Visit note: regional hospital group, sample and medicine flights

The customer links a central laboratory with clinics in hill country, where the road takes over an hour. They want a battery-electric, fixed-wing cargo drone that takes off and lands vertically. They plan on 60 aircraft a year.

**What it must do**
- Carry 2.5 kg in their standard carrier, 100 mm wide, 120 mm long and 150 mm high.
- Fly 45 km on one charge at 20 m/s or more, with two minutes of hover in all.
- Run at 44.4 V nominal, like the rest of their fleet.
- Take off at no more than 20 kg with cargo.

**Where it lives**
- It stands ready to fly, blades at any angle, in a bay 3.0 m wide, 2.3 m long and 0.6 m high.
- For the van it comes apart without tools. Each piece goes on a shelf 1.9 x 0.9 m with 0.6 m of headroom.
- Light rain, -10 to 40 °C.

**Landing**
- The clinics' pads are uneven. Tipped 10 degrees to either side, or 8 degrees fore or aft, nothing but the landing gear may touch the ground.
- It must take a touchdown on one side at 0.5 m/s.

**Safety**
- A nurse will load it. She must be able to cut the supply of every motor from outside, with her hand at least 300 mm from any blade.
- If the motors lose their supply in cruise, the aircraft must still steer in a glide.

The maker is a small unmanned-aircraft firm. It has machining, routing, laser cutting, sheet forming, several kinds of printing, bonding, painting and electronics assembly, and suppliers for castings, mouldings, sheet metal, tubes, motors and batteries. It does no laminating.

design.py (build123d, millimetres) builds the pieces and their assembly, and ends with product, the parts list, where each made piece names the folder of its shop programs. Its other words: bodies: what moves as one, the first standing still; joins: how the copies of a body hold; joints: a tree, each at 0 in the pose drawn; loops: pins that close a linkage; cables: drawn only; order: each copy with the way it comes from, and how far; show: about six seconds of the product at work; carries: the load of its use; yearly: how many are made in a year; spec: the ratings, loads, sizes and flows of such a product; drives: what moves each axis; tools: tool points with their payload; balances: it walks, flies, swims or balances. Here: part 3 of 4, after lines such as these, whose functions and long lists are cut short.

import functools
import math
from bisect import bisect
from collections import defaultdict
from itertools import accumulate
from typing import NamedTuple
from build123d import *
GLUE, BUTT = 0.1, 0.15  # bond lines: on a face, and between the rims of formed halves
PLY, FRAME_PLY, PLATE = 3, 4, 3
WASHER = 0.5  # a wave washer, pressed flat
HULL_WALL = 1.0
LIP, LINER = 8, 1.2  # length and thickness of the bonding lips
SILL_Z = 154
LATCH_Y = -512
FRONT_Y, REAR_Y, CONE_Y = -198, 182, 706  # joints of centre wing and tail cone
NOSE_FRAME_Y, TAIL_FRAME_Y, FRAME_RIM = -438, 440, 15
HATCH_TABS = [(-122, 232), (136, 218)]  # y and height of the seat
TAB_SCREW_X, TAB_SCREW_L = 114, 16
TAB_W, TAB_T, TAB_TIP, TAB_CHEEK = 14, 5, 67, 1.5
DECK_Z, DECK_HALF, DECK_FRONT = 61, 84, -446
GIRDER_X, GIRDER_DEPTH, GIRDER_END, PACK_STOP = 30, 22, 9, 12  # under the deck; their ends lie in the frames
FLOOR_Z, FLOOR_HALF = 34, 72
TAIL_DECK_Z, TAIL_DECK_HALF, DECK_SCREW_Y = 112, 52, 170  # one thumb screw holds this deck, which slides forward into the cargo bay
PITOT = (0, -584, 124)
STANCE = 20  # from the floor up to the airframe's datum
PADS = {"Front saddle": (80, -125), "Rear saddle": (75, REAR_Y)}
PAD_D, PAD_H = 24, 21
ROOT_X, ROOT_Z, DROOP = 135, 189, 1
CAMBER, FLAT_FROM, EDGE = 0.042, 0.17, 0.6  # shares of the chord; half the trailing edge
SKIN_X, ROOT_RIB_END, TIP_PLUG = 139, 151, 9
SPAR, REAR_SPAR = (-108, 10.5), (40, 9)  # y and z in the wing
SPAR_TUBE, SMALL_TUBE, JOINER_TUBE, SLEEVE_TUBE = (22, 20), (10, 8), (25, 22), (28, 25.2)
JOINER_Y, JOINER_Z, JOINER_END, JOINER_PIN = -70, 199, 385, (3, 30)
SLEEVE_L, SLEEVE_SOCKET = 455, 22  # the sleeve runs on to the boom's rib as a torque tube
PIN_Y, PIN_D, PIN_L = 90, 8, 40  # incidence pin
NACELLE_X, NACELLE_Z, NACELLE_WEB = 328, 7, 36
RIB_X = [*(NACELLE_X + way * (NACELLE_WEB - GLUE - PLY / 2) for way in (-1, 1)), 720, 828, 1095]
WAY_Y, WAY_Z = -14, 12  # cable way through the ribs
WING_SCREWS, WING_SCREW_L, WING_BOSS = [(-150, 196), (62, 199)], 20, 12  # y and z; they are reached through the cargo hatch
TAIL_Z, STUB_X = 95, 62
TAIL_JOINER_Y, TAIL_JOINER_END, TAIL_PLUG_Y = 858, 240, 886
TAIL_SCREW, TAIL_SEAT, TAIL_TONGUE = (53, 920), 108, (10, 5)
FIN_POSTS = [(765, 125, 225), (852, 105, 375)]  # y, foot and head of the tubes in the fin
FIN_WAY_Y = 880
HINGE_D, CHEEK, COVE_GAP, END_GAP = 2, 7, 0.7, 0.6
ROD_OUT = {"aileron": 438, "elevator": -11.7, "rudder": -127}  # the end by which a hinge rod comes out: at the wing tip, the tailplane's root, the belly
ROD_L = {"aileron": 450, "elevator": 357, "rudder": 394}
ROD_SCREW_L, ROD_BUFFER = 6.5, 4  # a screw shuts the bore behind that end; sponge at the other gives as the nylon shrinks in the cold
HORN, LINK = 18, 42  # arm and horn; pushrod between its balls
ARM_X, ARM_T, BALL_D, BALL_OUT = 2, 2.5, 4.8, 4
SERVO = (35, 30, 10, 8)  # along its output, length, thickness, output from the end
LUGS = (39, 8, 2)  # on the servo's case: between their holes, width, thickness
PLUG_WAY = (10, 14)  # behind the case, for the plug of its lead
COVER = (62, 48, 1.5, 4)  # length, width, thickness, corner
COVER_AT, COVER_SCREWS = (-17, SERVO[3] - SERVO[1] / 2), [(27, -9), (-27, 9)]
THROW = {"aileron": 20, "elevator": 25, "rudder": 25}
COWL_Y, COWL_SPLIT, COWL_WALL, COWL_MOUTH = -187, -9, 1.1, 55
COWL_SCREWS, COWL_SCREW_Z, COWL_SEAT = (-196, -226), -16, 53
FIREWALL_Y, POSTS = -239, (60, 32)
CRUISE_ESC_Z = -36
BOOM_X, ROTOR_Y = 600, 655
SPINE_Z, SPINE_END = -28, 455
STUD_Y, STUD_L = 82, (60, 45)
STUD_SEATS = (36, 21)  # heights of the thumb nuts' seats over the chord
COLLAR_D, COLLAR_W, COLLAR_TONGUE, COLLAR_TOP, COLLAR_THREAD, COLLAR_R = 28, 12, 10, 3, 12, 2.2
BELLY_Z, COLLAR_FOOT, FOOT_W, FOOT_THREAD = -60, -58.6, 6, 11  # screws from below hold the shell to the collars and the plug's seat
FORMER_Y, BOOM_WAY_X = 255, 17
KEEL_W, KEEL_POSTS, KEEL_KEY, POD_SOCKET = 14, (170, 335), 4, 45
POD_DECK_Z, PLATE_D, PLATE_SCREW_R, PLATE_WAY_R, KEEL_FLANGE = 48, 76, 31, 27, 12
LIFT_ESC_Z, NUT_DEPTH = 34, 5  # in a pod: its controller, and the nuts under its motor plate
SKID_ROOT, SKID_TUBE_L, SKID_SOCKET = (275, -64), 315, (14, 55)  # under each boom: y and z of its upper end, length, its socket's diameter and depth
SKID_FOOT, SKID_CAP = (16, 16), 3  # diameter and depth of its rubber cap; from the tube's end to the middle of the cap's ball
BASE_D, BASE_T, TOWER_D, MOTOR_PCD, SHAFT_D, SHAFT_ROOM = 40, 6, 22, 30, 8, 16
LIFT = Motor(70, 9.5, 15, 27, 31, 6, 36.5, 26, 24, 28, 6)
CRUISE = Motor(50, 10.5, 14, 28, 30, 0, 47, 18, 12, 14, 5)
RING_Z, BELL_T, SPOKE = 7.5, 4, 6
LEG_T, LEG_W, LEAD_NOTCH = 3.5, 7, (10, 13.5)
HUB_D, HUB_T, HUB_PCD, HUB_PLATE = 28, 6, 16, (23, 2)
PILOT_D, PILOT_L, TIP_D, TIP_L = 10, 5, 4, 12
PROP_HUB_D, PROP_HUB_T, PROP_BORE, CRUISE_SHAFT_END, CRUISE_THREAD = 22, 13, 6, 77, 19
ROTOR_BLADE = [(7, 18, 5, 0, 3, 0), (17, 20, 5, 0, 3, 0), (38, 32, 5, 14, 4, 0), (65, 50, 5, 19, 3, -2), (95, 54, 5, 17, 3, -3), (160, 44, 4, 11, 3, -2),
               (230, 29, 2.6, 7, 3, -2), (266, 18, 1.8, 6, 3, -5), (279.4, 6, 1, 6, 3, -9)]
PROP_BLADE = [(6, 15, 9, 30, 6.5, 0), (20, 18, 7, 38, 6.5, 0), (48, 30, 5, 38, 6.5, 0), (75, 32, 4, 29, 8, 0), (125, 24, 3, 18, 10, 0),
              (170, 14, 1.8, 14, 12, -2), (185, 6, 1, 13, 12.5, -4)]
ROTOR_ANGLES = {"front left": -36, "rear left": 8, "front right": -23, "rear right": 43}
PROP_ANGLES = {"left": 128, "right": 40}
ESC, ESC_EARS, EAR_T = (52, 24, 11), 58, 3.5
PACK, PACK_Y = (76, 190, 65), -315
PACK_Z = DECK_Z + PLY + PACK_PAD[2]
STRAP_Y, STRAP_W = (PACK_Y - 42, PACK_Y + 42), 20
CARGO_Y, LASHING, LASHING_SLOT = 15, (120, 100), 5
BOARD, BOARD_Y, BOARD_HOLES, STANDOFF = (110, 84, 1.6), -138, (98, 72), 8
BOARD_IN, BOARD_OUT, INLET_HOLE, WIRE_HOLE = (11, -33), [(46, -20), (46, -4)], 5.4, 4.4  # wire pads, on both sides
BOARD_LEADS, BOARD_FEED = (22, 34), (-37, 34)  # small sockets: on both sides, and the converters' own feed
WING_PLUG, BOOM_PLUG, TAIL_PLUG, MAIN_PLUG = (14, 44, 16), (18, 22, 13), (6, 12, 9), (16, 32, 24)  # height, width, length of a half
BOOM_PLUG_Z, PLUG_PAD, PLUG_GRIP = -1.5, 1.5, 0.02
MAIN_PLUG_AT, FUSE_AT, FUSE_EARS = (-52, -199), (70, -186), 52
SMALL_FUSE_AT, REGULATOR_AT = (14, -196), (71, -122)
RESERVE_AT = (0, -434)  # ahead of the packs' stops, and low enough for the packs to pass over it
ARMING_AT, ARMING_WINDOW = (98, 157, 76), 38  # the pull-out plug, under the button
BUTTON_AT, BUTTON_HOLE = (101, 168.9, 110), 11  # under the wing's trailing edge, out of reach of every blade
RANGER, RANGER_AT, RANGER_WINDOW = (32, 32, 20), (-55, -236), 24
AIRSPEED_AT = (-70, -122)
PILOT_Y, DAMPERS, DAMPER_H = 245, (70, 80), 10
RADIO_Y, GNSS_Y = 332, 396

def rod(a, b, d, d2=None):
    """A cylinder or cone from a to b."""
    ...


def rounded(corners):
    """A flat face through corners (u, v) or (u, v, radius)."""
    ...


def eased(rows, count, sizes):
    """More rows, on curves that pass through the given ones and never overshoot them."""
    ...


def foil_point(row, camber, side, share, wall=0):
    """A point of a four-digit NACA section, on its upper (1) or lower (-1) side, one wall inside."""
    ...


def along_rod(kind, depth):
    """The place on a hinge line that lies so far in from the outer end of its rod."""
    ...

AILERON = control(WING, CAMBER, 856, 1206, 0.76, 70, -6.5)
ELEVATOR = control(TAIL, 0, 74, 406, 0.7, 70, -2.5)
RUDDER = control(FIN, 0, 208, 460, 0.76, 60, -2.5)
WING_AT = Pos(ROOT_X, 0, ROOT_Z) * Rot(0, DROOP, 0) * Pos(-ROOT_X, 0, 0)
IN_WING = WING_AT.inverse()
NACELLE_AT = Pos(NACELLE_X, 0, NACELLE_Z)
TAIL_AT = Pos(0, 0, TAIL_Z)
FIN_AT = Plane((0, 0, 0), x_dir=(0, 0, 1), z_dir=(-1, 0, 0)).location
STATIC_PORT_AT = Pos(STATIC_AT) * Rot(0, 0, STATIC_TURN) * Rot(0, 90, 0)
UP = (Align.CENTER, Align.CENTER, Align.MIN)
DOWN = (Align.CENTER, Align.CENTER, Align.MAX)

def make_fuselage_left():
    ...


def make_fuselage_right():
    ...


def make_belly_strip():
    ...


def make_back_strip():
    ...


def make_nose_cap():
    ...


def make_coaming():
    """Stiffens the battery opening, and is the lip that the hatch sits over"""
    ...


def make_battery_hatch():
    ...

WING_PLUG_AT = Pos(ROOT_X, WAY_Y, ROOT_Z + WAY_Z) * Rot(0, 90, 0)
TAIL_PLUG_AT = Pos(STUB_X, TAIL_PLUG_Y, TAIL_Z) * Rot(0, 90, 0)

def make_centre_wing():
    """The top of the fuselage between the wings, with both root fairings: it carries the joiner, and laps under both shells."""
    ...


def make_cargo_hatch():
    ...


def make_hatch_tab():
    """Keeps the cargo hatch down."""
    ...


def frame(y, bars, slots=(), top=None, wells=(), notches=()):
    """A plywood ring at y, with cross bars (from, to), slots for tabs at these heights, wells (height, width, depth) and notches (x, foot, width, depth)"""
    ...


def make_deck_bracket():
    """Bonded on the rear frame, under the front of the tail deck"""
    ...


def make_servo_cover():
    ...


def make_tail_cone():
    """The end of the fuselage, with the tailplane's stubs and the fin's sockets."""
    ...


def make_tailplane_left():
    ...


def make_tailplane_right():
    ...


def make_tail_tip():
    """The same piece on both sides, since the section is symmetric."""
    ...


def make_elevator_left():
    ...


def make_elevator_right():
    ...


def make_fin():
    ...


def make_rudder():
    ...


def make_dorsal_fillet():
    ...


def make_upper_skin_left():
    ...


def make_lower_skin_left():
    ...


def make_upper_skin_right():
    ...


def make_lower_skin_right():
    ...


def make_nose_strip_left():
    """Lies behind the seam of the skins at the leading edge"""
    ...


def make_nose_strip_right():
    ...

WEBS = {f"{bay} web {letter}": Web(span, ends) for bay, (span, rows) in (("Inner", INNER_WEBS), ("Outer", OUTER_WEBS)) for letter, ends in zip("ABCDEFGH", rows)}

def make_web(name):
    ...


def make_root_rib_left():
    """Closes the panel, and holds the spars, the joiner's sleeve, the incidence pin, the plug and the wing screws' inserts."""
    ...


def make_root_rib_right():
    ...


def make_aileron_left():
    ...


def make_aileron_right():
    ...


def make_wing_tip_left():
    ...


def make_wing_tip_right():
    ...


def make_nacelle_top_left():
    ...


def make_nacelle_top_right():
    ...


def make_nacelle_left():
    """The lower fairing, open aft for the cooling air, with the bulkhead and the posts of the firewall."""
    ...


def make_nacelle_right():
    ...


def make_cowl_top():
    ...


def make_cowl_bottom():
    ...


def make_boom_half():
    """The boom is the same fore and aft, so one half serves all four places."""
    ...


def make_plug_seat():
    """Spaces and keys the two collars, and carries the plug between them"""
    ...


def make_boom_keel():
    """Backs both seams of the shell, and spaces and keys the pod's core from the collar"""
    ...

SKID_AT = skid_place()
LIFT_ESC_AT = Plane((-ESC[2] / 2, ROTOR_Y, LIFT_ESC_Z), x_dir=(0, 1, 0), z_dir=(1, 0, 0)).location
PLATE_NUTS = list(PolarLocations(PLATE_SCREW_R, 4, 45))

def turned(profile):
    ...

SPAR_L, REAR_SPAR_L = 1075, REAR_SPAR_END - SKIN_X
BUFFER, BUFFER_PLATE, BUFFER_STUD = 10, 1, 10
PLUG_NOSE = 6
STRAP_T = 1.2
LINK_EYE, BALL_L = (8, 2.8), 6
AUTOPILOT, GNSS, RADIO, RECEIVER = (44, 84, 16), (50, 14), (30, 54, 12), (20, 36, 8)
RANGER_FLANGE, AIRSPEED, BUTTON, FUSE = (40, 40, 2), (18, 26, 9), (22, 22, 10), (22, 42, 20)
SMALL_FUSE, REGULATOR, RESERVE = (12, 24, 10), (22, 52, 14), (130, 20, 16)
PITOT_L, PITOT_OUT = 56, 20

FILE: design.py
def spar_tube(size, length):
    """Its ends are chamfered, to lead it into its bores."""
    outer, inner = size[0] / 2, size[1] / 2
    return turned([(inner, 0), (outer - 0.5, 0), (outer, 0.5), (outer, length - 0.5), (outer - 0.5, length), (inner, length)])


def make_wing_joiner():
    with BuildPart() as joiner:
        add(spar_tube(JOINER_TUBE, 2 * JOINER_END))
        add(rod((-20, 0, JOINER_END), (20, 0, JOINER_END), JOINER_PIN[0] + GLUE), mode=Mode.SUBTRACT)
    return joiner.part


def pin(d, length, lead, start=0):
    return turned([(0, start), (d / 2 - lead, start), (d / 2, start + lead), (d / 2, start + length - lead), (d / 2 - lead, start + length), (0, start + length)])


def screw(d, length, head, height, crown, socket=None, tapping=False):
    """crown: the head's straight height and its top's diameter; without a hexagon socket it has a cross recess."""
    point = (0.1 * d, 0.8 * d) if tapping else (0.38 * d, 0.12 * d)
    with BuildPart() as piece:
        add(turned([(0, -length), (point[0], -length), (d / 2, point[1] - length), (d / 2, 0), (head / 2, 0), (head / 2, crown[0]), (crown[1] / 2, height), (0, height)]))
        with BuildSketch(Plane.XY.offset(height)):
            if socket:
                RegularPolygon(socket / 2, 6, major_radius=False)
            else:
                Rectangle(0.5 * head, 0.12 * head)
                Rectangle(0.12 * head, 0.5 * head)
        extrude(amount=-0.55 * height, mode=Mode.SUBTRACT)
    return piece.part


def nut(d, flats, height, collar=None):
    with BuildPart() as piece:
        with BuildSketch():
            RegularPolygon(flats / 2, 6, major_radius=False)
        extrude(amount=height)
        if collar:  # the nylon ring's crimp
            with Locations((0, 0, height)):
                Cone(0.47 * flats, 0.4 * flats, collar - height, align=UP)
        Cylinder(d / 2, collar or height, align=UP, mode=Mode.SUBTRACT)
    return piece.part


def insert(d, length):
    return turned([(d / 2, 0), (d / 2, -length), (d / 2 + 0.5, -length), (d / 2 + 0.5, 0)])


def knurled(d, collar, height, disc, grooves):
    with BuildPart() as head:
        Cylinder(collar / 2, height, align=UP)
        with BuildSketch(Plane.XY.offset(height - disc)):
            Circle(d / 2)
            with PolarLocations(d / 2, grooves, 180 / grooves):
                Rectangle(0.6, 0.6, rotation=45, mode=Mode.SUBTRACT)
        extrude(amount=disc)
    return head.part


def make_boom_nut():
    with BuildPart() as piece:
        add(knurled(16, 8, 9.2, 4, 24))
        Cylinder(2, 9.2, align=UP, mode=Mode.SUBTRACT)
    return piece.part


def make_tail_screw():
    with BuildPart() as piece:
        add(knurled(12, 6, 7.5, 2.5, 20))
        add(pin(3, 17, 0.3, -16))
    return piece.part


def make_wing_screw():
    with BuildPart() as piece:
        add(knurled(16, 8, 9.5, 3.5, 24))
        add(pin(4, WING_SCREW_L + 1, 0.4, -WING_SCREW_L))
    return piece.part


def make_tab_screw():
    with BuildPart() as piece:
        add(pin(5, TAB_SCREW_L + 1, 0.5, -TAB_SCREW_L))
        Cone(5.5, 4, 4, align=UP)
        with BuildSketch(Plane.XZ):
            with Locations((0, 8)):
                Ellipse(10, 6)
        extrude(amount=1.8, both=True)
    return piece.part


def blade(rows, hand):
    """Along x; with hand 1 it turns anticlockwise about z and pulls toward +z."""
    wires = []
    for r, chord, depth, pitch, height, sweep in eased(rows, 17, 2):
        row, turn = (0, -0.4 * chord, 0.6 * chord, max(depth - 2 * EDGE * 0.3, 0.3), 0), math.radians(pitch)
        sides = [[foil_point(row, 0, side, (k / 6) ** 2) for k in range(7)] for side in (1, -1)]
        sides = [[Vector(r, hand * (sweep - p.Y * math.cos(turn) - p.Z * math.sin(turn)), height - p.Y * math.sin(turn) + p.Z * math.cos(turn)) for p in side] for side in sides]
        wires.append(Wire([Edge.make_spline(sides[0][::-1] + sides[1][1:], parameters=list(range(13))), Edge.make_line(sides[1][-1], sides[0][-1])]))
    return Solid.make_loft(wires)


def lift_rotor(hand):
    with BuildPart() as rotor:
        Cylinder(HUB_D / 2, HUB_T, align=UP)
        with PolarLocations(0, 2):
            add(blade(ROTOR_BLADE, hand))
        Cylinder(PILOT_D / 2, 40, mode=Mode.SUBTRACT)
        with PolarLocations(HUB_PCD / 2, 4, 45):
            Cylinder(1.6, 40, mode=Mode.SUBTRACT)
    return rotor.part


def propeller(hand):
    with BuildPart() as prop:
        Cylinder(PROP_HUB_D / 2, PROP_HUB_T, align=UP)
        with PolarLocations(0, 2):
            add(blade(PROP_BLADE, hand))
        Cylinder(PROP_BORE / 2 + 0.05, 40, mode=Mode.SUBTRACT)
    return prop.part


def make_speed_controller():
    length, width, height = ESC
    with BuildPart() as esc:
        with BuildSketch():
            SlotOverall(ESC_EARS + 7, 9)
            with GridLocations(ESC_EARS, 0, 2, 1):
                Circle(1.6, mode=Mode.SUBTRACT)
        extrude(amount=EAR_T)
        Box(length, width, height, align=UP)
        with Locations((0, 0, height)), GridLocations(0, 4, 1, 5):
            Box(length, 2, 2.5, align=DOWN, mode=Mode.SUBTRACT)  # between the fins
    return esc.part


def make_servo_case():
    depth, length, thick, out = SERVO
    with BuildPart() as case:
        with BuildSketch(Plane.YZ):
            with Locations((out - length / 2, -depth / 2)):
                RectangleRounded(length, depth, 1.5)
        extrude(amount=thick / 2, both=True)
        with BuildSketch(Plane.YZ):  # lugs
            with Locations((out - length / 2, -depth / 2)):
                SlotOverall(LUGS[0] + LUGS[1] - 1, LUGS[1])
                with GridLocations(LUGS[0], 0, 2, 1):
                    Circle(1.2, mode=Mode.SUBTRACT)
        extrude(amount=LUGS[2] / 2, both=True)
        Cylinder(2.55, 6, align=DOWN, mode=Mode.SUBTRACT)
    return case.part


def make_servo_arm():
    """The output shaft with its arm, on a 25-tooth spline."""
    with BuildPart() as arm:
        with BuildSketch(Plane.XY.offset(ARM_X)):
            Circle(3.5)
            with Locations((0, HORN / 2)):
                SlotCenterToCenter(HORN, 5.6, rotation=90)
            with Locations((0, HORN)):
                Circle(1.1, mode=Mode.SUBTRACT)
        extrude(amount=ARM_T)
        with Locations((0, 0, -5.9)):
            Cylinder(2.5, 5.9 + ARM_X, align=UP)
        with Locations((0, 0, 0.1)):
            Cylinder(3.2, ARM_X, align=UP)
    return arm.part


def make_pushrod():
    with BuildPart() as link:
        add(rod((0, 0, 0), (0, LINK, 0), 2))
        for y, way in ((0, 1), (LINK, -1)):
            add(rod((0, y + way * 3, 0), (0, y + way * 13, 0), LINK_EYE[1] + 0.8))
            with Locations((0, y)):
                Cylinder(LINK_EYE[0] / 2, LINK_EYE[1])
                Sphere(BALL_D / 2 + 0.03, mode=Mode.SUBTRACT)
    return link.part


def make_link_ball():
    with BuildPart() as ball:
        Sphere(BALL_D / 2)
        Box(BALL_D, BALL_D, 2 * (BALL_L - BALL_OUT), mode=Mode.INTERSECT)
        with Locations((0, 0, -BALL_OUT)):
            Cone(2.2, 1.5, BALL_OUT - 1.7, align=UP)
        Cylinder(1.03, 3 * BALL_L, mode=Mode.SUBTRACT)
    return ball.part


def key_face(size, more):
    """The nose of a connector, cut off at two corners so that it goes in one way only."""
    x, y, cut = size[0] / 2 - 1 + more, size[1] / 2 - 1 + more, size[0] / 5
    return rounded([(-x, -y), (x, -y), (x, y - cut), (x - cut, y), (cut - x, y), (-x, y - cut)])

def socket(size, play=0.15):
    with BuildPart() as half:
        Box(*size, align=DOWN)
        extrude(key_face(size, play), amount=PLUG_NOSE + 0.3, dir=(0, 0, -1), mode=Mode.SUBTRACT)
    return half.part


def plug(size):
    with BuildPart() as half:
        Box(*size, align=UP)
        extrude(key_face(size, 0), amount=PLUG_NOSE, dir=(0, 0, -1))
        chamfer(half.faces().sort_by(Axis.Z)[0].edges(), 0.4)
    return half.part


def make_arming_plug():
    """Its two poles are bridged by a loop, which is also its handle."""
    with BuildPart() as half:
        add(plug(MAIN_PLUG))
        with Locations(Pos(0, 0, MAIN_PLUG[2]) * Rot(0, 90, 0)):
            Torus(10, 4)
    return half.part


def casing(size, corner=3):
    with BuildPart() as case:
        with BuildSketch():
            RectangleRounded(*size[:2], corner)
        extrude(amount=size[2])
        chamfer(case.faces().sort_by(Axis.Z)[-1].edges(), corner / 3)
    return case.part


def strap(width, height):
    with BuildPart() as band:
        with BuildSketch(Plane.XZ):
            RectangleRounded(width + 2 * STRAP_T, height + 2 * STRAP_T, STRAP_T)
            Rectangle(width, height, mode=Mode.SUBTRACT)
        extrude(amount=STRAP_W / 2, both=True)
    return band.part


def make_fuse():
    with BuildPart() as holder:
        add(casing(FUSE))
        with BuildSketch():
            SlotOverall(FUSE_EARS + 9, 12, rotation=90)
            with GridLocations(0, FUSE_EARS, 1, 2):
                Circle(1.7, mode=Mode.SUBTRACT)
        extrude(amount=3)
    return holder.part


def make_arming_button():
    with BuildPart() as button:
        add(casing(BUTTON))
        Cylinder(BUTTON_HOLE / 2 - 0.5, BUTTON[2] + 5, align=UP)
    return button.part


def make_rangefinder():
    with BuildPart() as ranger:
        add(casing(RANGER))
        Box(*RANGER_FLANGE, align=DOWN)
        Cylinder(RANGER_WINDOW / 2 - 2, RANGER[2] + 18, align=UP)  # lens barrel
    return ranger.part


def make_gnss_receiver():
    with BuildPart() as puck:
        Cylinder(GNSS[0] / 2, GNSS[1], align=UP)
        fillet(puck.faces().sort_by(Axis.Z)[-1].edges(), 5)
    return puck.part


def make_data_radio():
    with BuildPart() as radio:
        add(casing(RADIO))
        add(rod((0, RADIO[1] / 2 - 8, 2), (0, RADIO[1] / 2 - 8, 68), 8, 5))  # aerial
    return radio.part


def make_pitot_tube():
    """It takes the total pressure only; its coned mouth bears a slanting flow."""
    return turned([(0.6, PITOT_L - 3), (1.4, PITOT_L), (1.6, PITOT_L), (2, PITOT_L - 3), (2, 0), (0.6, 0)])


def make_static_port():
    seat = -HULL_WALL - GLUE
    return turned([(0.5, 0), (1.5, 0), (1.5, seat), (4.5, seat), (4.5, seat - 1.5), (1.5, seat - 1.5), (1.5, -10), (0.5, -10)])


def make_landing_pad():
    with BuildPart() as pad:
        Cone(PAD_D / 2 - 4, PAD_D / 2, PAD_H, align=UP)
        fillet(pad.faces().sort_by(Axis.Z)[0].edges(), 4)
    return pad.part


def make_skid_foot():
    d, depth = SKID_FOOT
    with BuildPart() as foot:
        with BuildSketch(Plane.XZ):
            with BuildLine():
                Polyline((0, SKID_CAP + d / 2), (0, 0), (SMALL_TUBE[0] / 2 + GLUE, 0), (SMALL_TUBE[0] / 2 + GLUE, -depth), (d / 2 - 1, -depth), (d / 2, SKID_CAP))
                CenterArc((0, SKID_CAP), d / 2, 0, 90)
            make_face()
        revolve(axis=Axis.Z)
    return foot.part


def make_standoff():
    return nut(3, 5.5, STANDOFF)


def make_damper_plate():
    with BuildPart() as plate:
        Cylinder(BUFFER / 2 - 0.3, BUFFER_PLATE, align=UP)
        add(pin(4, BUFFER_STUD + 0.5, 0.48, -BUFFER_STUD))
    return plate.part


def make_damper_rubber():
    with BuildPart() as rubber:
        with Locations((0, 0, DAMPER_H / 2)):
            Cylinder(BUFFER / 2, DAMPER_H - 2 * BUFFER_PLATE)
    return rubber.part


# ---------------------------------------------------------------- where everything goes, and in what order

places, bodies = defaultdict(list), defaultdict(list, airframe=[])
joins, joints, loops, drives, cables = [], [], [], [], []
X, Y, Z = Vector(1, 0, 0), Vector(0, 1, 0), Vector(0, 0, 1)
HERE, OVER = Location(), Rot(0, 180, 0)
SIDES = {"left": 1, "right": -1}


def facing(origin, way):
    """A place whose z points that way."""
    return Plane(origin, x_dir=Y if abs(way.X) else X, z_dir=way).location


def sided(at, way):
    """The same place on the left (1) or the right (-1)."""
    p = Plane(at)
    return Plane((way * p.origin.X, p.origin.Y, p.origin.Z), x_dir=(p.x_dir.X, way * p.x_dir.Y, way * p.x_dir.Z), z_dir=(way * p.z_dir.X, p.z_dir.Y, p.z_dir.Z)).location


def join(kind, copy, *others):
    joins.extend([copy, other, kind] for other in others)


class Group:
    """Pieces that are put together aside. Places and ways are given in its frame, as on the left side."""

    def __init__(self, name, frame=HERE, way=1, steps=None):
        self.name, self.frame, self.way, self.steps = name, frame, way, [] if steps is None else steps

    def within(self, frame):
        return Group(self.name, self.frame * frame, self.way, self.steps)

    def point(self, p):
        v = (self.frame * Pos(Vector(p))).position
        return Vector(self.way * v.X, v.Y, v.Z + STANCE)

    def toward(self, way):
        return list((self.point(way) - self.point((0, 0, 0))).normalized())

    def place(self, piece, at=HERE, body=None):
        places[piece].append(Pos(0, 0, STANCE) * sided(self.frame * at, self.way))
        copy = f"{piece}-{len(places[piece])}"
        if body:
            bodies[body].append(copy)
        return copy

    def step(self, copies, come, travel, **words):
        self.steps.append({"put": copies, **({"from": self.toward(come), "travel": travel} if self.steps and come else {}), **words})

    def put(self, piece, at=HERE, come=Z, travel=60, body=None, **words):
        """One copy, or with a list of places several."""
        copies = [self.place(piece, a, body) for a in (at if isinstance(at, list) else [at])]
        self.step(copies, come, travel, **words)
        return copies if isinstance(at, list) else copies[0]

    def take(self, group, come, travel):
        first = not self.steps
        self.steps.append({"group": group.name, "steps": group.steps})
        self.steps.append({"put": [f"@{group.name}"], **({} if first else {"from": self.toward(come), "travel": travel})})

    def joint(self, name, on, moves, at, axis, kind="hinge", **words):
        joints.append({"name": name, "type": kind, "on": on, "moves": moves, "at": list(self.point(at)), "axis": [self.way * v for v in self.toward(axis)], **words})

    def loom(self, cores, *way):
        """Cores (diameter, colour, shift) that run side by side."""
        for d, colour, shift in cores:
            self.cable(d, colour, *(Vector(p) + Vector(shift) for p in way))

    def cable(self, d, colour, *way):
        points = [self.point(p) for p in way]
        ways = [((b - a).normalized() if b != a else Vector()) + ((c - b).normalized() if c != b else Vector()) for a, b, c in zip(points[:1] + points, points, points[1:] + points[-1:])]
        cables.append({"d": d, "finish": f"{colour} rubber", "through": [["airframe", list(p), list(w.normalized())] for p, w in zip(points, ways)]})


def circle_of(radius, z, turn=HERE):
    return [at * Pos(0, 0, z) * turn for at in PolarLocations(radius, 4, 45, rotate=False)]


def corners_of(width, length, z, turn=HERE):
    return [at * Pos(0, 0, z) * turn for at in GridLocations(width, length, 2, 2)]


def fit_motor(g, name, kind, m, angle):
    """An outrunner on its plate, whose bell turns as the body of that name."""
    seat = g.within(Pos(0, 0, PLATE))
    halves = [seat.place(f"{kind} stator"), seat.place(f"{kind} bell", Rot(0, 0, angle), name)]
    seat.step(halves, Z, 40)
    g.put("Motor screw", circle_of(MOTOR_PCD / 2, 0, OVER), -Z, 80)
    seat.joint(name, "airframe", name, (0, 0, m.tower / 2), Z)
    rated, peak, rpm = (1.65, 2.7, 6600) if m is LIFT else (0.5, 1, 7500)
    drives.append({"joint": name, "by": halves, "rated": rated, "peak": peak, "speed": 6 * rpm})


def fit_control(group, c, kind, name, piece, seat):
    """Servo, cover, bushes, surface, hinge rod and pushrod."""
    g, s, ball_x = group.within(c.frame), c.servo, c.servo.X + ARM_X + ARM_T + BALL_OUT
    servo, throw = Plane(s, x_dir=-Z, z_dir=X).location, [-THROW[kind], THROW[kind]]
    case, arm = g.place("Servo case", servo), g.place("Servo arm", servo * Rot(0, 0, -90), f"{name} arm")
    g.step([case, arm], -Z, 40)
    g.put("Small screw", [servo * Pos(LUGS[2] / 2, COVER_AT[1] + way * LUGS[0] / 2, -SERVO[0] / 2) * Rot(0, 90, 0) for way in (1, -1)], -Z, 30)
    cover = servo * Pos(SERVO[2] / 2 + COVER[2] / 2, COVER_AT[1], COVER_AT[0])
    g.put("Servo cover", cover, -Z, 40)
    g.put("Small screw", [cover * Pos(COVER[2] / 2, y, x) * Rot(0, 90, 0) for x, y in COVER_SCREWS], -Z, 20)
    out = X * math.copysign(1, ROD_OUT[kind])
    g.put("Rod buffer", facing((along_rod(kind, ROD_L[kind]), 0, 0), -out), out, 30)
    flap = Group(f"{name} surface", g.frame, g.way)
    surface = flap.put(piece, c.frame.inverse(), body=name)
    for into, holder, gap, body in ((flap, surface, 0, name), (g, seat, END_GAP, None)):
        for x, way in c.bushes(gap):
            join("glue", holder, into.put("Hinge bush", facing((x, 0, 0), X * way), X * -way, 10, body))
    g.take(flap, Y, 40)
    g.put(f"{kind.title()} rod", facing((ROD_OUT[kind], 0, 0), -out), out, ROD_L[kind] + 30)
    if kind != "elevator":
        g.put("Rod screw", facing((along_rod(kind, -ROD_SCREW_L - GLUE), 0, 0), out), out, 30)
    ends = [Vector(ball_x, s.Y, s.Z - HORN), Vector(ball_x, 0, -HORN)]
    link = g.place("Pushrod", Plane(ends[0], x_dir=(ends[1] - ends[0]).cross(X), z_dir=X).location, f"{name} pushrod")
    g.step([link, *(g.place("Link ball", facing(p, X), body) for p, body in zip(ends, (f"{name} arm", name)))], X, 20)
    for p, body in zip(ends, (f"{name} arm", name)):
        g.put("Link screw", facing(p + X * (BALL_L - BALL_OUT), X), X, 20, body)
        g.put("Link nut", facing(p - X * (BALL_OUT + ARM_T), -X), -X, 8, body)
    g.joint(name, "airframe", f"{name} arm", s, -X, range=throw)
    g.joint(f"{name} hinge", "airframe", name, (c.length / 2, 0, 0), -X)  # this and the next swing only as far as the servo takes them
    g.joint(f"{name} pushrod", f"{name} arm", f"{name} pushrod", ends[0], -X)
    loops.append({"between": [f"{name} pushrod", name], "at": list(g.point(ends[1])), "axis": g.toward(X)})
    drives.append({"joint": name, "by": [case, arm], "rated": 0.5, "peak": 1, "speed": 400})


def boom_plug_at(side):
    """The right boom's plug is keyed the other way round, so that the booms can't be swapped."""
    return Pos(0, 0, BOOM_PLUG_Z) * Rot(0, 0, 180 * (side == "right")) * OVER


def build_boom(side):
    boom_at = sided(WING_AT * Pos(BOOM_X, 0, 0), SIDES[side])
    g, ends = Group(f"{side} boom", boom_at), {"rear": HERE, "front": Rot(0, 0, 180)}
    spine = g.put("Boom tube", facing((0, -SPINE_END, SPINE_Z), Y))
    seat = g.put("Plug seat", come=Y, travel=SPINE_END + STUD_Y + 10)
    join("glue", seat, spine)
    pad = g.put("Plug pad", Pos(0, 0, BOOM_PLUG_Z - BOOM_PLUG[2] - PLUG_PAD), travel=30)  # lets the plug find its socket
    join("glue", pad, seat, g.put("Boom plug", boom_plug_at(side), travel=30))
    inside, cores = [seat], {}
    for name, turn in ends.items():
        end = g.within(turn)
        collar = end.put("Boom collar", Pos(0, STUD_Y, 0), Y, SPINE_END)
        inside += [end.put("Boom keel", come=Y, travel=SPINE_END), end.put("Pod core", come=Y)]
        join("glue", spine, collar, *inside[-2:])
        cores[name] = inside[-1]
    halves = [g.within(turn).put("Boom half", come=X) for turn in ends.values()]
    join("glue", halves[0], halves[1], *inside)
    join("glue", halves[1], *inside)
    g.put("Tapping screw", Pos(0, 0, BELLY_Z) * OVER, -Z, 20)
    g.put("Collar screw", [Pos(0, y, BELLY_Z) * OVER for y in (-STUD_Y, STUD_Y)], -Z, 20)
    mount, skid = g.put("Skid mount", come=-Z, travel=30), g.within(SKID_AT)
    leg = skid.put("Skid tube", travel=SKID_SOCKET[1] + 10)
    join("glue", mount, *halves, leg)
    join("glue", skid.put("Skid foot", Pos(0, 0, SKID_TUBE_L), travel=30), leg)
    for (name, turn), stud, length in zip(ends.items(), ("Rear stud", "Front stud"), STUD_L[::-1]):
        end, pod = g.within(turn), g.within(Pos(0, ROTOR_Y * (1 if name == "rear" else -1), POD_DECK_Z))
        end.put(stud, Pos(0, STUD_Y, COLLAR_TOP - COLLAR_THREAD + 3 + length), travel=20)
        for at in PLATE_NUTS:
            pod.within(at).put("Plate nut", Pos(0, 0, -NUT_DEPTH) * OVER, -X, 14)
        join("glue", cores[name], end.put("Speed controller", LIFT_ESC_AT))  # bedded in silicone
        pod.put("Motor plate", travel=30)
        pod.put("Plate screw", circle_of(PLATE_SCREW_R, PLATE), travel=30)
        fit_motor(pod, f"{name} {side} rotor", "Lift", LIFT, ROTOR_ANGLES[f"{name} {side}"])
    return g


def fit_nacelle(wing_group, side, skins, ribs):
    g, way = wing_group.within(NACELLE_AT), SIDES[side]
    body = g.put(f"Nacelle {side}", come=-Z, travel=120)
    join("glue", body, skins[0], *ribs)
    join("glue", g.put(f"Nacelle top {side}", travel=80), skins[1], body)
    esc = facing((0, COWL_Y, CRUISE_ESC_Z), -Y)
    g.put("Speed controller", esc, -Y)
    g.put("Tapping screw", [esc * Pos(x * ESC_EARS / 2, 0, EAR_T) for x in (1, -1)], -Y)
    wall = Group(f"{side} firewall", sided(g.frame * facing((0, FIREWALL_Y, 0), -Y), way))
    wall.put("Firewall")
    fit_motor(wall, f"{side} propeller", "Cruise", CRUISE, PROP_ANGLES[side])
    posts = Group(g.name, wall.frame, steps=g.steps)
    join("press", body, *posts.put("Post insert", corners_of(*POSTS, 0), travel=20))
    g.take(wall, -Y, 20)
    posts.put("Firewall screw", corners_of(*POSTS, PLATE))
    g.put("Cowl top", travel=80)
    g.put("Cowl bottom", come=-Z, travel=80)
    for x in (X, -X):
        g.put("Small screw", [facing(x * COWL_SEAT + Vector(0, y, COWL_SCREW_Z), x) for y in COWL_SCREWS], x, 20)


def build_wing(side):
    g = Group(f"{side} wing", WING_AT, SIDES[side])
    level = g.within(IN_WING)
    spar = g.put("Spar", facing((SKIN_X, *SPAR), X))
    boom_rib = g.put(f"Boom rib {side}", come=-X, travel=BOOM_X)
    order = sorted(zip("ABCDE", RIB_X), key=lambda rib: abs(rib[1] - BOOM_X))
    ribs = {x: g.put(f"Rib {letter}", Pos(x, 0, 0), X if x > BOOM_X else -X, 650) for letter, x in order}
    inboard = [rib for x, rib in ribs.items() if x < BOOM_X]
    rear = g.put("Rear spar", facing((SKIN_X, *REAR_SPAR), X), -X, REAR_SPAR_L + 20)
    root = g.put(f"Root rib {side}", come=-X, travel=30)
    sleeve = level.put("Joiner sleeve", facing((ROOT_X + 0.3, JOINER_Y, JOINER_Z), X), -X, SLEEVE_L + 40)
    for carbon_tube in (spar, rear, sleeve):
        join("glue", carbon_tube, boom_rib, root, *inboard)
    join("glue", root, level.put("Incidence pin", facing((ROOT_RIB_END - PIN_L, PIN_Y, JOINER_Z), X), -X), level.put("Wing plug", WING_PLUG_AT, -X))
    join("press", root, *level.put("Wing insert", [facing((ROOT_X + 0.2, *at), -X) for at in WING_SCREWS], -X, 20))
    join("glue", boom_rib, g.put("Boom socket", Pos(BOOM_X, 0, 0) * boom_plug_at(side), -Z, 40))
    lower = g.put(f"Lower skin {side}", come=-Z)
    inside = [g.put(f"Nose strip {side}"), *(g.put(name, web.frame()) for name, web in WEBS.items()), g.put(f"Aileron frame {side}")]
    upper = g.put(f"Upper skin {side}")
    for skin in (lower, upper):
        join("glue", skin, root, boom_rib, *inside, *ribs.values())
    join("glue", lower, upper)
    join("glue", g.put(f"Wing tip {side}", come=X, travel=30), lower, upper)
    fit_control(g, AILERON, "aileron", f"{side} aileron", f"Aileron {side}", inside[-1])
    fit_nacelle(g, side, (lower, upper), inboard)
    return g


def build_tailplane(side):
    g = Group(f"{side} tailplane", TAIL_AT, SIDES[side])
    plane = g.put(f"Tailplane {side}")
    join("glue", plane, g.put("Tail plug", TAIL_AT.inverse() * TAIL_PLUG_AT, -X, 30))
    join("press", plane, g.put("Small insert", Pos(*TAIL_SCREW, TAIL_TONGUE[1] / 2), travel=20))
    join("glue", plane, g.put("Tail tip", HERE if side == "left" else OVER, X, 30))
    fit_control(g, ELEVATOR, "elevator", f"{side} elevator", f"Elevator {side}", plane)
    return g


def fit_avionics(g, deck, tail_deck):
    top, aft = DECK_Z + PLY, TAIL_DECK_Z + PLY
    board = g.within(Pos(0, BOARD_Y, top))
    board.put("Standoff", corners_of(*BOARD_HOLES, 0), travel=20)
    board.put("Board screw", corners_of(*BOARD_HOLES, -PLY, OVER), -Z, 20)
    board.put("Power board", Pos(0, 0, STANDOFF), travel=20)
    board.put("Board hood", Pos(0, 0, STANDOFF + BOARD[2]), travel=30)
    board.put("Board screw", corners_of(*BOARD_HOLES, STANDOFF + BOARD[2] + LINER), travel=30)
    fuse = g.within(Pos(*FUSE_AT, top))
    fuse.put("Fuse", travel=30)
    fuse.put("Fuse screw", [Pos(0, way * FUSE_EARS / 2, 3) for way in (1, -1)], travel=40)
    fuse.put("Fuse nut", [Pos(0, way * FUSE_EARS / 2, -PLY) * OVER for way in (1, -1)], -Z, 20)
    join("glue", deck, *g.put("Battery pad", [Pos(0, y, top) for y in STRAP_Y], travel=20))
    main = g.put("Main socket", Pos(*MAIN_PLUG_AT, top + MAIN_PLUG[2]), travel=30)
    join("glue", deck, main)
    join("glue", deck, g.put("Airspeed sensor", Pos(*AIRSPEED_AT, top), travel=20), g.put("Rangefinder", Pos(*RANGER_AT, top) * OVER))  # these and the next on mounting tape, which peels off
    join("glue", deck, g.put("Avionics fuse", Pos(*SMALL_FUSE_AT, top), travel=20), g.put("Servo regulator", Pos(*REGULATOR_AT, top), travel=20),
         g.put("Reserve battery", Pos(*RESERVE_AT, top), travel=20))
    pilot = g.within(Pos(0, PILOT_Y, aft))
    for at in corners_of(*DAMPERS, 0):
        pilot.step([pilot.place("Damper plate", at), pilot.place("Damper rubber", at), pilot.place("Damper plate", at * Pos(0, 0, DAMPER_H) * OVER)], Z, 20)
    pilot.put("Damper nut", corners_of(*DAMPERS, -PLY, OVER), -Z, 20)
    tray = pilot.put("Autopilot tray", Pos(0, 0, DAMPER_H), travel=20)
    pilot.put("Damper nut", corners_of(*DAMPERS, DAMPER_H + PLY), travel=20)
    join("glue", tray, pilot.put("Autopilot", Pos(0, 0, DAMPER_H + PLY), travel=30))
    join("glue", tail_deck, g.put("Data radio", Pos(-26, RADIO_Y, aft), travel=30), g.put("Control receiver", Pos(26, RADIO_Y, aft), travel=30), g.put("GNSS receiver", Pos(0, GNSS_Y, aft), travel=30))
    return main


def thumb_screw(g, seat):
    g.put("Tail washer", Pos(seat), travel=10)
    g.put("Tail screw", Pos(seat) * Pos(0, 0, WASHER), travel=20)


def build_aircraft():
    g = Group("aircraft")
    deck = g.put("Battery deck", Pos(0, 0, DECK_Z))
    girders = g.put("Deck girder", [Pos(way * GIRDER_X, 0, 0) for way in (1, -1)], -Z, 30)
    front = g.put("Front frame", Pos(0, FRONT_Y, 0), Y, 150)
    nose = g.put("Nose frame", Pos(0, NOSE_FRAME_Y, 0), -Y, 60)
    for girder in girders:
        join("glue", girder, deck, nose, front)
    middle = g.put("Spar frame", Pos(0, JOINER_Y, 0), Y, 20)
    floor = g.put("Cargo floor", Pos(0, 0, FLOOR_Z), Y, 20)
    rear = g.put("Rear frame", Pos(0, REAR_Y, 0), Y, 20)
    join("glue", deck, nose, front, middle)
    join("glue", floor, middle, rear)
    bracket = g.put("Deck bracket", come=-Y, travel=20)
    join("glue", rear, bracket, g.put("Arming button", facing(BUTTON_AT, X), X, 30))
    holder = g.put("Arming holder", come=-Y, travel=20)
    arming = g.put("Main socket", facing(ARMING_AT, X), X, 50)
    join("glue", holder, rear, arming)
    join("press", bracket, g.put("Small insert", Pos(0, DECK_SCREW_Y, TAIL_DECK_Z), travel=20))
    tail_deck = g.put("Tail deck", Pos(0, 0, TAIL_DECK_Z), Y, 40)
    thumb_screw(g, (0, DECK_SCREW_Y, TAIL_DECK_Z + PLY))
    last = g.put("Tail frame", Pos(0, TAIL_FRAME_Y, 0), Y, 20)
    main = fit_avionics(g, deck, tail_deck)
    centre = g.put("Centre wing", travel=100)
    joiner = g.put("Wing joiner", facing((-JOINER_END, JOINER_Y, JOINER_Z), X), X, JOINER_END + ROOT_X + 10)
    join("glue", centre, front, middle, rear, joiner, g.put("Joiner pin", facing((0, JOINER_Y - JOINER_PIN[1] / 2, JOINER_Z), Y), Y, 40))
    belly, back = g.put("Belly strip", come=-Z, travel=40), g.put("Back strip", travel=40)
    join("glue", belly, nose, front, middle, rear, last)
    join("glue", back, last)
    cap, halves = g.put("Nose cap", come=-Y), []
    for side, way in SIDES.items():
        half, skin = Group(g.name, HERE, way, g.steps), Group(f"{side} shell", HERE, way)
        halves.append(skin.put(f"Fuselage {side}"))
        join("glue", halves[-1], skin.within(STATIC_PORT_AT).put("Static port", come=-Z, travel=10))
        half.take(skin, X, 140)
        if side == "left":
            coaming, cone = (g.put(piece, come=-X, travel=200) for piece in ("Coaming", "Tail cone"))
        join("glue", halves[-1], nose, front, middle, rear, last, centre, belly, back, cap, coaming, cone)
        join("glue", centre, half.put("Wing socket", WING_PLUG_AT, X, 30))
        join("glue", cone, half.put("Tail socket", TAIL_PLUG_AT, X, 30))
    join("glue", halves[0], halves[1], holder)
    for name, (x, y) in PADS.items():
        join("glue", g.put(name, come=-Z, travel=30), *halves, *g.put("Landing pad", [Pos(way * x, y, -STANCE) for way in (1, -1)], -Z, 20))
    join("glue", cap, g.put("Pitot tube", facing((0, PITOT[1] + PITOT_L - PITOT_OUT, PITOT[2]), -Y), -Y))
    join("press", coaming, g.put("Small insert", Pos(0, LATCH_Y, SILL_Z), travel=20))
    join("glue", cone, g.put("Tail joiner", facing((-TAIL_JOINER_END, TAIL_JOINER_Y, TAIL_Z), X), X, TAIL_JOINER_END + STUB_X + 10))
    posts = [g.put(piece, Pos(0, y, foot), travel=80) for piece, (y, foot, head) in zip(("Fin dowel", "Fin post"), FIN_POSTS)]
    fin = g.put("Fin", FIN_AT, travel=240)
    for post in posts:
        join("glue", post, cone, fin)
    join("glue", fin, cone)
    fit_control(g.within(FIN_AT), RUDDER, "rudder", "rudder", "Rudder", fin)
    join("glue", g.put("Dorsal fillet", come=Z - Y), fin, *halves)
    for side, way in SIDES.items():
        half = Group(g.name, HERE, way, g.steps)
        half.take(build_tailplane(side), X, TAIL_JOINER_END)
        thumb_screw(half, (*TAIL_SCREW, TAIL_SEAT))
        half.take(build_wing(side), X, JOINER_END)
        for piece, lift in (("Wing washer", 0), ("Wing screw", WASHER)):
            half.put(piece, [facing((ROOT_X - WING_BOSS - lift, *at), -X) for at in WING_SCREWS], None, path=[[-way * 90, 0, 0], [0, 0, 80]])
    for band in g.put("Cargo strap", [Pos(0, CARGO_Y + way * LASHING[1] / 2, FLOOR_Z + PLY / 2) for way in (-1, 1)], None, in_place="threaded"):
        join("tie", band, floor)
    join("glue", centre, g.put("Hatch seal", travel=30))
    g.put("Cargo hatch", travel=30)
    for side, way in SIDES.items():
        half = Group(g.name, HERE, way, g.steps)
        seats = [Pos(TAB_SCREW_X, y, seat) for y, seat in HATCH_TABS]
        join("press", centre, *half.put("Tab insert", seats, travel=20))
        half.put("Hatch tab", [at * Rot(0, 0, -90) for at in seats], travel=20)
        half.put("Tab washer", [at * Pos(0, 0, TAB_T) for at in seats], travel=20)
        half.put("Tab screw", [at * Pos(0, 0, TAB_T + WASHER) * Rot(0, 0, 90) for at in seats], travel=40)
        under = half.within(WING_AT * Pos(BOOM_X, 0, 0))
        under.take(build_boom(side), -Z, 150)
        for piece, lift in (("Boom washer", 0), ("Boom nut", WASHER)):
            under.put(piece, [Pos(0, y, seat + lift) for y, seat in zip((-STUD_Y, STUD_Y), STUD_SEATS)], travel=30)
    packs = [g.put("Battery pack", Pos(way * (PACK[0] / 2 + 0.5), PACK_Y, PACK_Z), None, path=[[0, 0, PACK_STOP + 4], [0, -60, 0], [0, 0, 200]]) for way in (1, -1)]
    for band in g.put("Battery strap", [Pos(0, y, (DECK_Z + PACK_Z + PACK[2]) / 2) for y in STRAP_Y], None, in_place="tied"):
        join("tie", band, deck, *packs)
    join("press", main, g.put("Main plug", Pos(*MAIN_PLUG_AT, DECK_Z + PLY + MAIN_PLUG[2]), None, path=[[0, 0, 55], [0, -130, 0], [0, 0, 120]]))  # held by its sprung contacts, and pulled by hand
    g.put("Battery hatch", come=None, path=[[0, -14, 0], [0, 0, 120]])
    g.put("Hatch screw", Pos(0, LATCH_Y, SILL_Z + 16), travel=40)
    for name, angle in ROTOR_ANGLES.items():
        end, side = name.split()
        hub = Group(g.name, sided(WING_AT * Pos(BOOM_X, ROTOR_Y * (1 if end == "rear" else -1), POD_DECK_Z + PLATE + LIFT.seat_z), SIDES[side]) * Rot(0, 0, angle), steps=g.steps)
        hub.put("Lift rotor CCW" if SPINS[f"{name} rotor"] > 0 else "Lift rotor CW", travel=30, body=f"{name} rotor")
        hub.put("Hub plate", Pos(0, 0, HUB_T), travel=20, body=f"{name} rotor")
        hub.put("Hub screw", circle_of(HUB_PCD / 2, HUB_T + HUB_PLATE[1]), travel=20, body=f"{name} rotor")
    for side, angle in PROP_ANGLES.items():
        hub = Group(g.name, sided(WING_AT * NACELLE_AT * facing((0, FIREWALL_Y - PLATE - CRUISE.seat_z, 0), -Y), SIDES[side]) * Rot(0, 0, angle), steps=g.steps)
        hub.put("Propeller CCW" if SPINS[f"{side} propeller"] > 0 else "Propeller CW", travel=40, body=f"{side} propeller")
        hub.put("Propeller washer", Pos(0, 0, PROP_HUB_T), travel=30, body=f"{side} propeller")
        hub.put("Propeller nut", Pos(0, 0, PROP_HUB_T + 1.6), travel=30, body=f"{side} propeller")
    join("press", arming, g.put("Arming plug", facing(ARMING_AT, X), X, 40))  # goes in last, with the hatches shut
    return g.steps


SPINS = {"front left rotor": -1, "front right rotor": 1, "rear left rotor": 1, "rear right rotor": -1, "left propeller": 1, "right propeller": -1}
order = build_aircraft()


# ---------------------------------------------------------------- wiring


def three_cores(d, way, colours=("brown", "red", "orange")):
    return [(d, colour, way * (k * (d + 0.1))) for k, colour in zip((-1, 0, 1), colours)]


PHASES = ("blue", "yellow", "orange")


def servo_lead(c, frame=HERE):
    """The last two points of a servo's lead, through the way for its plug."""
    return [(frame * c.frame * Pos(c.servo + Vector(-SERVO[0] - back, -15, 1))).position for back in (PLUG_WAY[0], 0)]

def wire_fuselage():
    g, top, pack_end, (main_x, main_y) = Group("fuselage"), DECK_Z + PLY, PACK_Y + PACK[1] / 2, MAIN_PLUG_AT
    board_z, plug_top, pilot_z = top + STANDOFF + BOARD[2], top + 2 * MAIN_PLUG[2], TAIL_DECK_Z + 2 * PLY + DAMPER_H + AUTOPILOT[2] / 2
    pilot_front, pilot_rear, inlet_y = PILOT_Y - AUTOPILOT[1] / 2, PILOT_Y + AUTOPILOT[1] / 2, BOARD_Y + BOARD_IN[1]
    side, (arming_x, arming_y, arming_z), feed = main_x + MAIN_PLUG[0] / 2, ARMING_AT, Vector(BOARD_FEED[0], BOARD_Y + BOARD_FEED[1], board_z + 11)
    g.cable(8, "red", (48, pack_end, 122), (42, -198, 134), (10, main_y + 7, 156), (main_x + 12, main_y + 7, 150), (main_x, main_y + 7, plug_top))
    g.cable(8, "black", (-68, pack_end, 122), (-82, main_y - 8, 132), (-94, main_y - 8, 158), (-76, main_y - 8, 180), (main_x - 3, main_y - 7, 158), (main_x, main_y - 7, plug_top))
    g.cable(8, "blue", *((x, pack_end + out, z) for x, out, z in ((26, 0, 98), (19, 9, 103), (0, 12, 105), (-19, 9, 103), (-26, 0, 98))))  # joins the packs in series
    g.cable(8, "red", (side, main_y - 3, top + 14), (14, main_y - 2, top + 16), (FUSE_AT[0] - FUSE[0] / 2, main_y + 1, top + 11))
    loop = [Vector(arming_x - 17, arming_y - MAIN_PLUG[0] / 2, arming_z), Vector(88, 120, arming_z + 2), Vector(98, 40, 80), Vector(98, JOINER_Y, 84)]  # to the arming plug and back
    g.cable(8, "red", (FUSE_AT[0] + FUSE[0] / 2, FUSE_AT[1] + 10, top + 9), (96, -160, 75), (100, -124, 77), *(p - Z * 5 for p in loop[::-1]))
    g.cable(8, "red", *(p + Z * 5 for p in loop), (98, -140, 96), (78, -180, 110), (38, -184, 122), (BOARD_IN[0] + 3, inlet_y - 2, 106), (BOARD_IN[0], inlet_y, board_z))
    g.cable(8, "black", (side, main_y + 6, top + 20), (-35, main_y - 4, 106), (-26, main_y + 1, 122), (-17, -184, 122), (-BOARD_IN[0] - 1, inlet_y - 3, 106), (-BOARD_IN[0], inlet_y, board_z))
    fused, regulator = Vector(SMALL_FUSE_AT[0] + SMALL_FUSE[0] / 2, SMALL_FUSE_AT[1] + 8, top + 6), Vector(*REGULATOR_AT, top + 7)
    inlet = regulator - Y * REGULATOR[1] / 2 - X * 7
    g.cable(2.5, "red", (side, main_y - 4, top + 4), (-18, main_y - 4, top + 4), (SMALL_FUSE_AT[0] - SMALL_FUSE[0] / 2, SMALL_FUSE_AT[1] - 8, top + 5))
    g.cable(2.5, "black", (side, main_y + 13, top + 2), (0, -181, top + 1.5), (44, -182, top + 1.5), (55, -177, top + 1.5), (56, -161, top + 1.5), inlet - Z * 4)
    g.cable(2.5, "red", fused, (44, -185, top + 4.5), (55, -177, top + 4.5), (56, -161, top + 4.5), inlet)
    g.cable(2.5, "red", fused + (-9, 0, 4), (9, -187, 84), (4, -178, 93), (-14, -150, 92), feed + (2, -10, 12), feed)
    socket_x, socket_z = ROOT_X - WING_PLUG[2], ROOT_Z + WAY_Z
    for way in SIDES.values():
        half = Group(g.name, HERE, way)
        for k, (colour, (x, y)) in enumerate(zip(("red", "black"), BOARD_OUT)):
            half.cable(6.5, colour, (x, BOARD_Y + y, board_z), (x + 3, BOARD_Y + y + 2, 98), (84, -112, 134 - 8 * k), (95, JOINER_Y, 144 - 8 * k), (92, -42 + 9 * k, 168),
                       (100, -31 + 9 * k, 195), (socket_x, -30 + 9 * k, socket_z))
        half.cable(4, "grey", (16, pilot_front, pilot_z + 3), (26, REAR_Y, 144), (80, 135, 152), (96, 55, 166), (100, 8, 192), (socket_x, 0, socket_z))
        x, y = BOARD_LEADS  # 5 V and the readings on the left, the second 5 V on the right
        half.cable(3.5, "white", (x, BOARD_Y + y, board_z + 5), (x + 2, BOARD_Y + y + 2, 96), (62, JOINER_Y, 104), (102, -10, 106), (96, 110, 118), (40, REAR_Y - 4, 131), (17, pilot_front, pilot_z - 4))
        half.loom(three_cores(1.2, Z), (4, pilot_rear, pilot_z), (4, RADIO_Y, 138), (4, TAIL_FRAME_Y, 142), (8, 570, 138), (19, 584, 135), (30, 570, 132), (32, 480, 122), (43, 467, 118), (54, 482, 114),
                   (44, 600, 104), (8, 765, 95), (12, 848, 79), (20, 878, 85),
                   (38, TAIL_PLUG_Y, TAIL_Z), (STUB_X - TAIL_PLUG[2], TAIL_PLUG_Y, TAIL_Z))
    g.loom(three_cores(1.2, X), (0, pilot_rear, pilot_z), (0, RADIO_Y, 138), (0, TAIL_FRAME_Y, 142), (0, 570, 138), (0, 584, 125), (0, 570, 112), (0, 480, 108), (0, 467, 95), (0, 482, 82),
           (0, 765, 92), (0, 850, 79), (0, FIN_WAY_Y - 3, 92), (0, FIN_WAY_Y, 135), (0, FIN_WAY_Y, 190), *servo_lead(RUDDER, FIN_AT))  # the loops let the tail deck slide out
    aft = TAIL_DECK_Z + PLY
    g.cable(2.5, "grey", (-16, pilot_rear, pilot_z), (-21, 298, 133), (-26, RADIO_Y - RADIO[1] / 2, aft + 9))
    g.cable(2.5, "grey", (17, pilot_rear, pilot_z), (22, 300, 132), (26, RADIO_Y - RECEIVER[1] / 2, aft + 5))
    g.cable(2.5, "grey", (9, pilot_rear, pilot_z), (9, 312, 131), (8, 350, 122), (7, GNSS_Y - 24, aft + 5))
    g.cable(2.5, "grey", (-68, RANGER_AT[1] + RANGER_FLANGE[1] / 2, top + 1.5), (-69, -208, 69), (-70, FRONT_Y, 78), (-66, -140, 84), (-90, JOINER_Y, 94), (-106, -10, 96), (-99, 110, 108),
            (-44, REAR_Y - 6, 138), (-2, pilot_front, pilot_z + 3))
    g.cable(2.5, "grey", (AIRSPEED_AT[0], AIRSPEED_AT[1] + AIRSPEED[1] / 2, top + 5), (-74, -92, 76), (-86, JOINER_Y, 88), (-102, -10, 100), (-96, 110, 112), (-36, REAR_Y - 6, 126), (-8, pilot_front, pilot_z - 4))
    g.cable(4, "brown", regulator + Y * REGULATOR[1] / 2, (74, -84, 79), (84, JOINER_Y, 100), (106, -10, 112), (100, 110, 124), (44, REAR_Y - 4, 124), (10, pilot_front, pilot_z - 4))  # 7.4 V
    g.cable(4, "blue", (RESERVE_AT[0] - RESERVE[0] / 2, RESERVE_AT[1] + 4, top + 8), (-80, -420, 80), (-92, -396, 92), (-101, -330, 94), (-104, FRONT_Y, 108), (-104, -112, 114), (-104, JOINER_Y, 114),
            (-105, -10, 115), (-99, 110, 127), (-52, REAR_Y - 6, 146), (-46, 206, 147), (-36, 222, 143), (-AUTOPILOT[0] / 2, 232, pilot_z))  # from the reserve battery
    g.cable(2, "grey", BUTTON_AT, Vector(BUTTON_AT) + (-14, 0, 3), (44, REAR_Y - 6, 138), (2, pilot_front, pilot_z + 3))
    g.cable(4, "clear", (0, PITOT[1] + PITOT_L - PITOT_OUT, PITOT[2]), (-16, -522, 121), (-70, -488, 116), (-85, NOSE_FRAME_Y, 110), (-92, -330, 105), (-92, FRONT_Y, 94), (-75, -160, 74),
            (AIRSPEED_AT[0], AIRSPEED_AT[1] - AIRSPEED[1] / 2, top + 5))  # hose of the pitot tube
    nipple, tee = (STATIC_PORT_AT * Pos(0, 0, -10)).position, (-40, 370, 84)
    for way in SIDES.values():  # both static ports are joined, which cancels a side slip
        g.cable(4, "clear", (way * nipple.X, nipple.Y, nipple.Z), (way * 63, 405, 108), (way * 44, 394, 88), tee)
    g.cable(4, "clear", tee, (-72, 270, 80), (-88, REAR_Y, 78), (-102, 40, 78), (-96, JOINER_Y, 79), (-90, -108, 74), (AIRSPEED_AT[0] - AIRSPEED[0] / 2, AIRSPEED_AT[1], top + 5))


def wire_side(way):
    g, root = Group("wing", WING_AT, way), ROOT_X + WING_PLUG[2]
    nose = g.within(NACELLE_AT)
    for d, colour, k in ((3.4, "red", -1), (3.4, "black", 1), (1.8, "white", 0)):
        start = [Vector(x - NACELLE_X, -31 + 3 * k, WAY_Z - NACELLE_Z) for x in (root, RIB_X[0], 310)]
        nose.cable(d, colour, *start, (-2, -34 + 3 * k, -13), (-12, -56, -25 - 3 * k), (-41, -92, -25 - 3 * k), (-43, -140, -27 - 3 * k), (-43, COWL_Y, -27 - 3 * k), (-39, -197, -33 - 3 * k),
                   (-ESC[0] / 2, COWL_Y - 8, CRUISE_ESC_Z - 3 * k))
    for x, colour in zip((-3.2, 0, 3.2), PHASES):
        nose.cable(3.1, colour, (ESC[0] / 2, COWL_Y - 7, CRUISE_ESC_Z - x), (35, -197, CRUISE_ESC_Z - x), (38, -207, CRUISE_ESC_Z + 1 - x), (30, FIREWALL_Y + 11, -36 - x), (x + 6, FIREWALL_Y + 2, -35), (x, FIREWALL_Y - PLATE - 3, -24), (x, FIREWALL_Y - PLATE - 7, -16.5))
    nose.cable(1.8, "grey", (ESC[0] / 2 - 8, COWL_Y - 8, CRUISE_ESC_Z - ESC[1] / 2), (12, -206, -52), (2, FIREWALL_Y + 4, -42), (0, FIREWALL_Y - PLATE - 3, -29), (0, FIREWALL_Y - PLATE - 4, -LEAD_NOTCH[1]))  # index sensor
    plug_side, plug_z = BOOM_X - BOOM_PLUG[0] / 2, BOOM_PLUG_Z + BOOM_PLUG[2] - 6
    g.loom([(5, "red", (0, -2.6, 0)), (5, "black", (0, 2.6, 0)), (1.8, "white", (0, 0, 3.6))], (root, -1, WAY_Z), *((x, -1, WAY_Z) for x in RIB_X[:2]), (plug_side - 30, 0, plug_z), (plug_side, 0, plug_z))
    g.loom(three_cores(1.2, Y), (root, -23, WAY_Z), *((x, -23, WAY_Z) for x in RIB_X[:2]), (BOOM_X, -32, WAY_Z), (RIB_X[2], -26, WAY_Z), (RIB_X[3], -20, WAY_Z - 2), *servo_lead(AILERON))
    Group("tailplane", TAIL_AT, way).loom(three_cores(1.2, Y), (STUB_X + TAIL_PLUG[2], TAIL_PLUG_Y, 0), *servo_lead(ELEVATOR))
    for turn in (HERE, Rot(0, 0, 180)):
        end = Group("boom", sided(WING_AT * Pos(BOOM_X, 0, 0), way) * turn)
        end.loom([(4, "red", (0, 0, 2)), (4, "black", (0, 0, -2)), (1.6, "white", (2.6, 0, 0))], (5, BOOM_PLUG[1] / 2, -10), (8, 21, -13.5), (12.6, 31, -21.5), (15.5, 44, -30), (14, 64, -42),
                 (12, STUD_Y, -46), (14, KEEL_POSTS[0], -42), (BOOM_WAY_X - 0.5, FORMER_Y, SPINE_Z - 8), (BOOM_WAY_X - 1, SPINE_END - POD_SOCKET, SPINE_Z + 2),
                 (BOOM_WAY_X - 1, SPINE_END, SPINE_Z + 2), (12, 510, -13), (12, 570, 5), (13, ROTOR_Y - 51, 17), (9, ROTOR_Y - 38, 23), (3, ROTOR_Y - ESC[0] / 2, LIFT_ESC_Z - 7))
        for y, colour in zip((-4.2, 0, 4.2), PHASES):
            end.cable(4, colour, (ESC[2] / 2, ROTOR_Y + y, LIFT_ESC_Z - 6), (19, ROTOR_Y + y, LIFT_ESC_Z - 2), (PLATE_WAY_R - 0.4, ROTOR_Y + y, POD_DECK_Z - 2), (PLATE_WAY_R - 0.4, ROTOR_Y + y, POD_DECK_Z + PLATE + RING_Z - 2.5))


wire_fuselage()
for hand in SIDES.values():
    wire_side(hand)


def copies(name, piece):
    return [at * piece for at in places[name]]


if __name__ == "__main__":
    assembly = Compound(children=[
        *copies("Fuselage left", make_fuselage_left()),  # Fuselage left
        *copies("Fuselage right", make_fuselage_right()),  # Fuselage right
        *copies("Boom half", make_boom_half()),  # Boom half
        *copies("Upper skin left", make_upper_skin_left()),  # Upper skin left
        *copies("Upper skin right", make_upper_skin_right()),  # Upper skin right
        *copies("Lower skin left", make_lower_skin_left()),  # Lower skin left
        *copies("Lower skin right", make_lower_skin_right()),  # Lower skin right
        *copies("Servo cover", make_servo_cover()),  # Servo cover
        *copies("Belly strip", make_belly_strip()),  # Belly strip
        *copies("Back strip", make_back_strip()),  # Back strip
        *copies("Nose strip left", make_nose_strip_left()),  # Nose strip left
        *copies("Nose strip right", make_nose_strip_right()),  # Nose strip right
        *copies("Inner web A", make_web("Inner web A")),  # Inner web A
        *copies("Inner web B", make_web("Inner web B")),  # Inner web B
        *copies("Inner web C", make_web("Inner web C")),  # Inner web C
        *copies("Inner web D", make_web("Inner web D")),  # Inner web D
        *copies("Inner web E", make_web("Inner web E")),  # Inner web E
        *copies("Inner web F", make_web("Inner web F")),  # Inner web F
        *copies("Inner web G", make_web("Inner web G")),  # Inner web G
        *copies("Inner web H", make_web("Inner web H")),  # Inner web H
        *copies("Outer web A", make_web("Outer web A")),  # Outer web A
        *copies("Outer web B", make_web("Outer web B")),  # Outer web B
        *copies("Outer web C", make_web("Outer web C")),  # Outer web C
        *copies("Hatch tab", make_hatch_tab()),  # Hatch tab
        *copies("Battery hatch", make_battery_hatch()),  # Battery hatch
        *copies("Cowl top", make_cowl_top()),  # Cowl top
        *copies("Cowl bottom", make_cowl_bottom()),  # Cowl bottom
        *copies("Centre wing", make_centre_wing()),  # Centre wing
        *copies("Cargo hatch", make_cargo_hatch()),  # Cargo hatch
        *copies("Tail cone", make_tail_cone()),  # Tail cone
        *copies("Fin", make_fin()),  # Fin
        *copies("Rudder", make_rudder()),  # Rudder
        *copies("Dorsal fillet", make_dorsal_fillet()),  # Dorsal fillet
        *copies("Nacelle left", make_nacelle_left()),  # Nacelle left
        *copies("Nacelle right", make_nacelle_right()),  # Nacelle right
        *copies("Nacelle top left", make_nacelle_top_left()),  # Nacelle top left
        *copies("Nacelle top right", make_nacelle_top_right()),  # Nacelle top right
        *copies("Root rib left", make_root_rib_left()),  # Root rib left
        *copies("Root rib right", make_root_rib_right()),  # Root rib right
        *copies("Nose cap", make_nose_cap()),  # Nose cap
        *copies("Tail tip", make_tail_tip()),  # Tail tip
        *copies("Tailplane left", make_tailplane_left()),  # Tailplane left
        *copies("Tailplane right", make_tailplane_right()),  # Tailplane right
        *copies("Elevator left", make_elevator_left()),  # Elevator left
        *copies("Elevator right", make_elevator_right()),  # Elevator right
        *copies("Aileron left", make_aileron_left()),  # Aileron left
        *copies("Aileron right", make_aileron_right()),  # Aileron right
        *copies("Wing tip left", make_wing_tip_left()),  # Wing tip left
        *copies("Wing tip right", make_wing_tip_right()),  # Wing tip right
        *copies("Coaming", make_coaming()),  # Coaming
        *copies("Deck bracket", make_deck_bracket()),  # Deck bracket
        *copies("Plug seat", make_plug_seat()),  # Plug seat
        *copies("Boom keel", make_boom_keel()),  # Boom keel
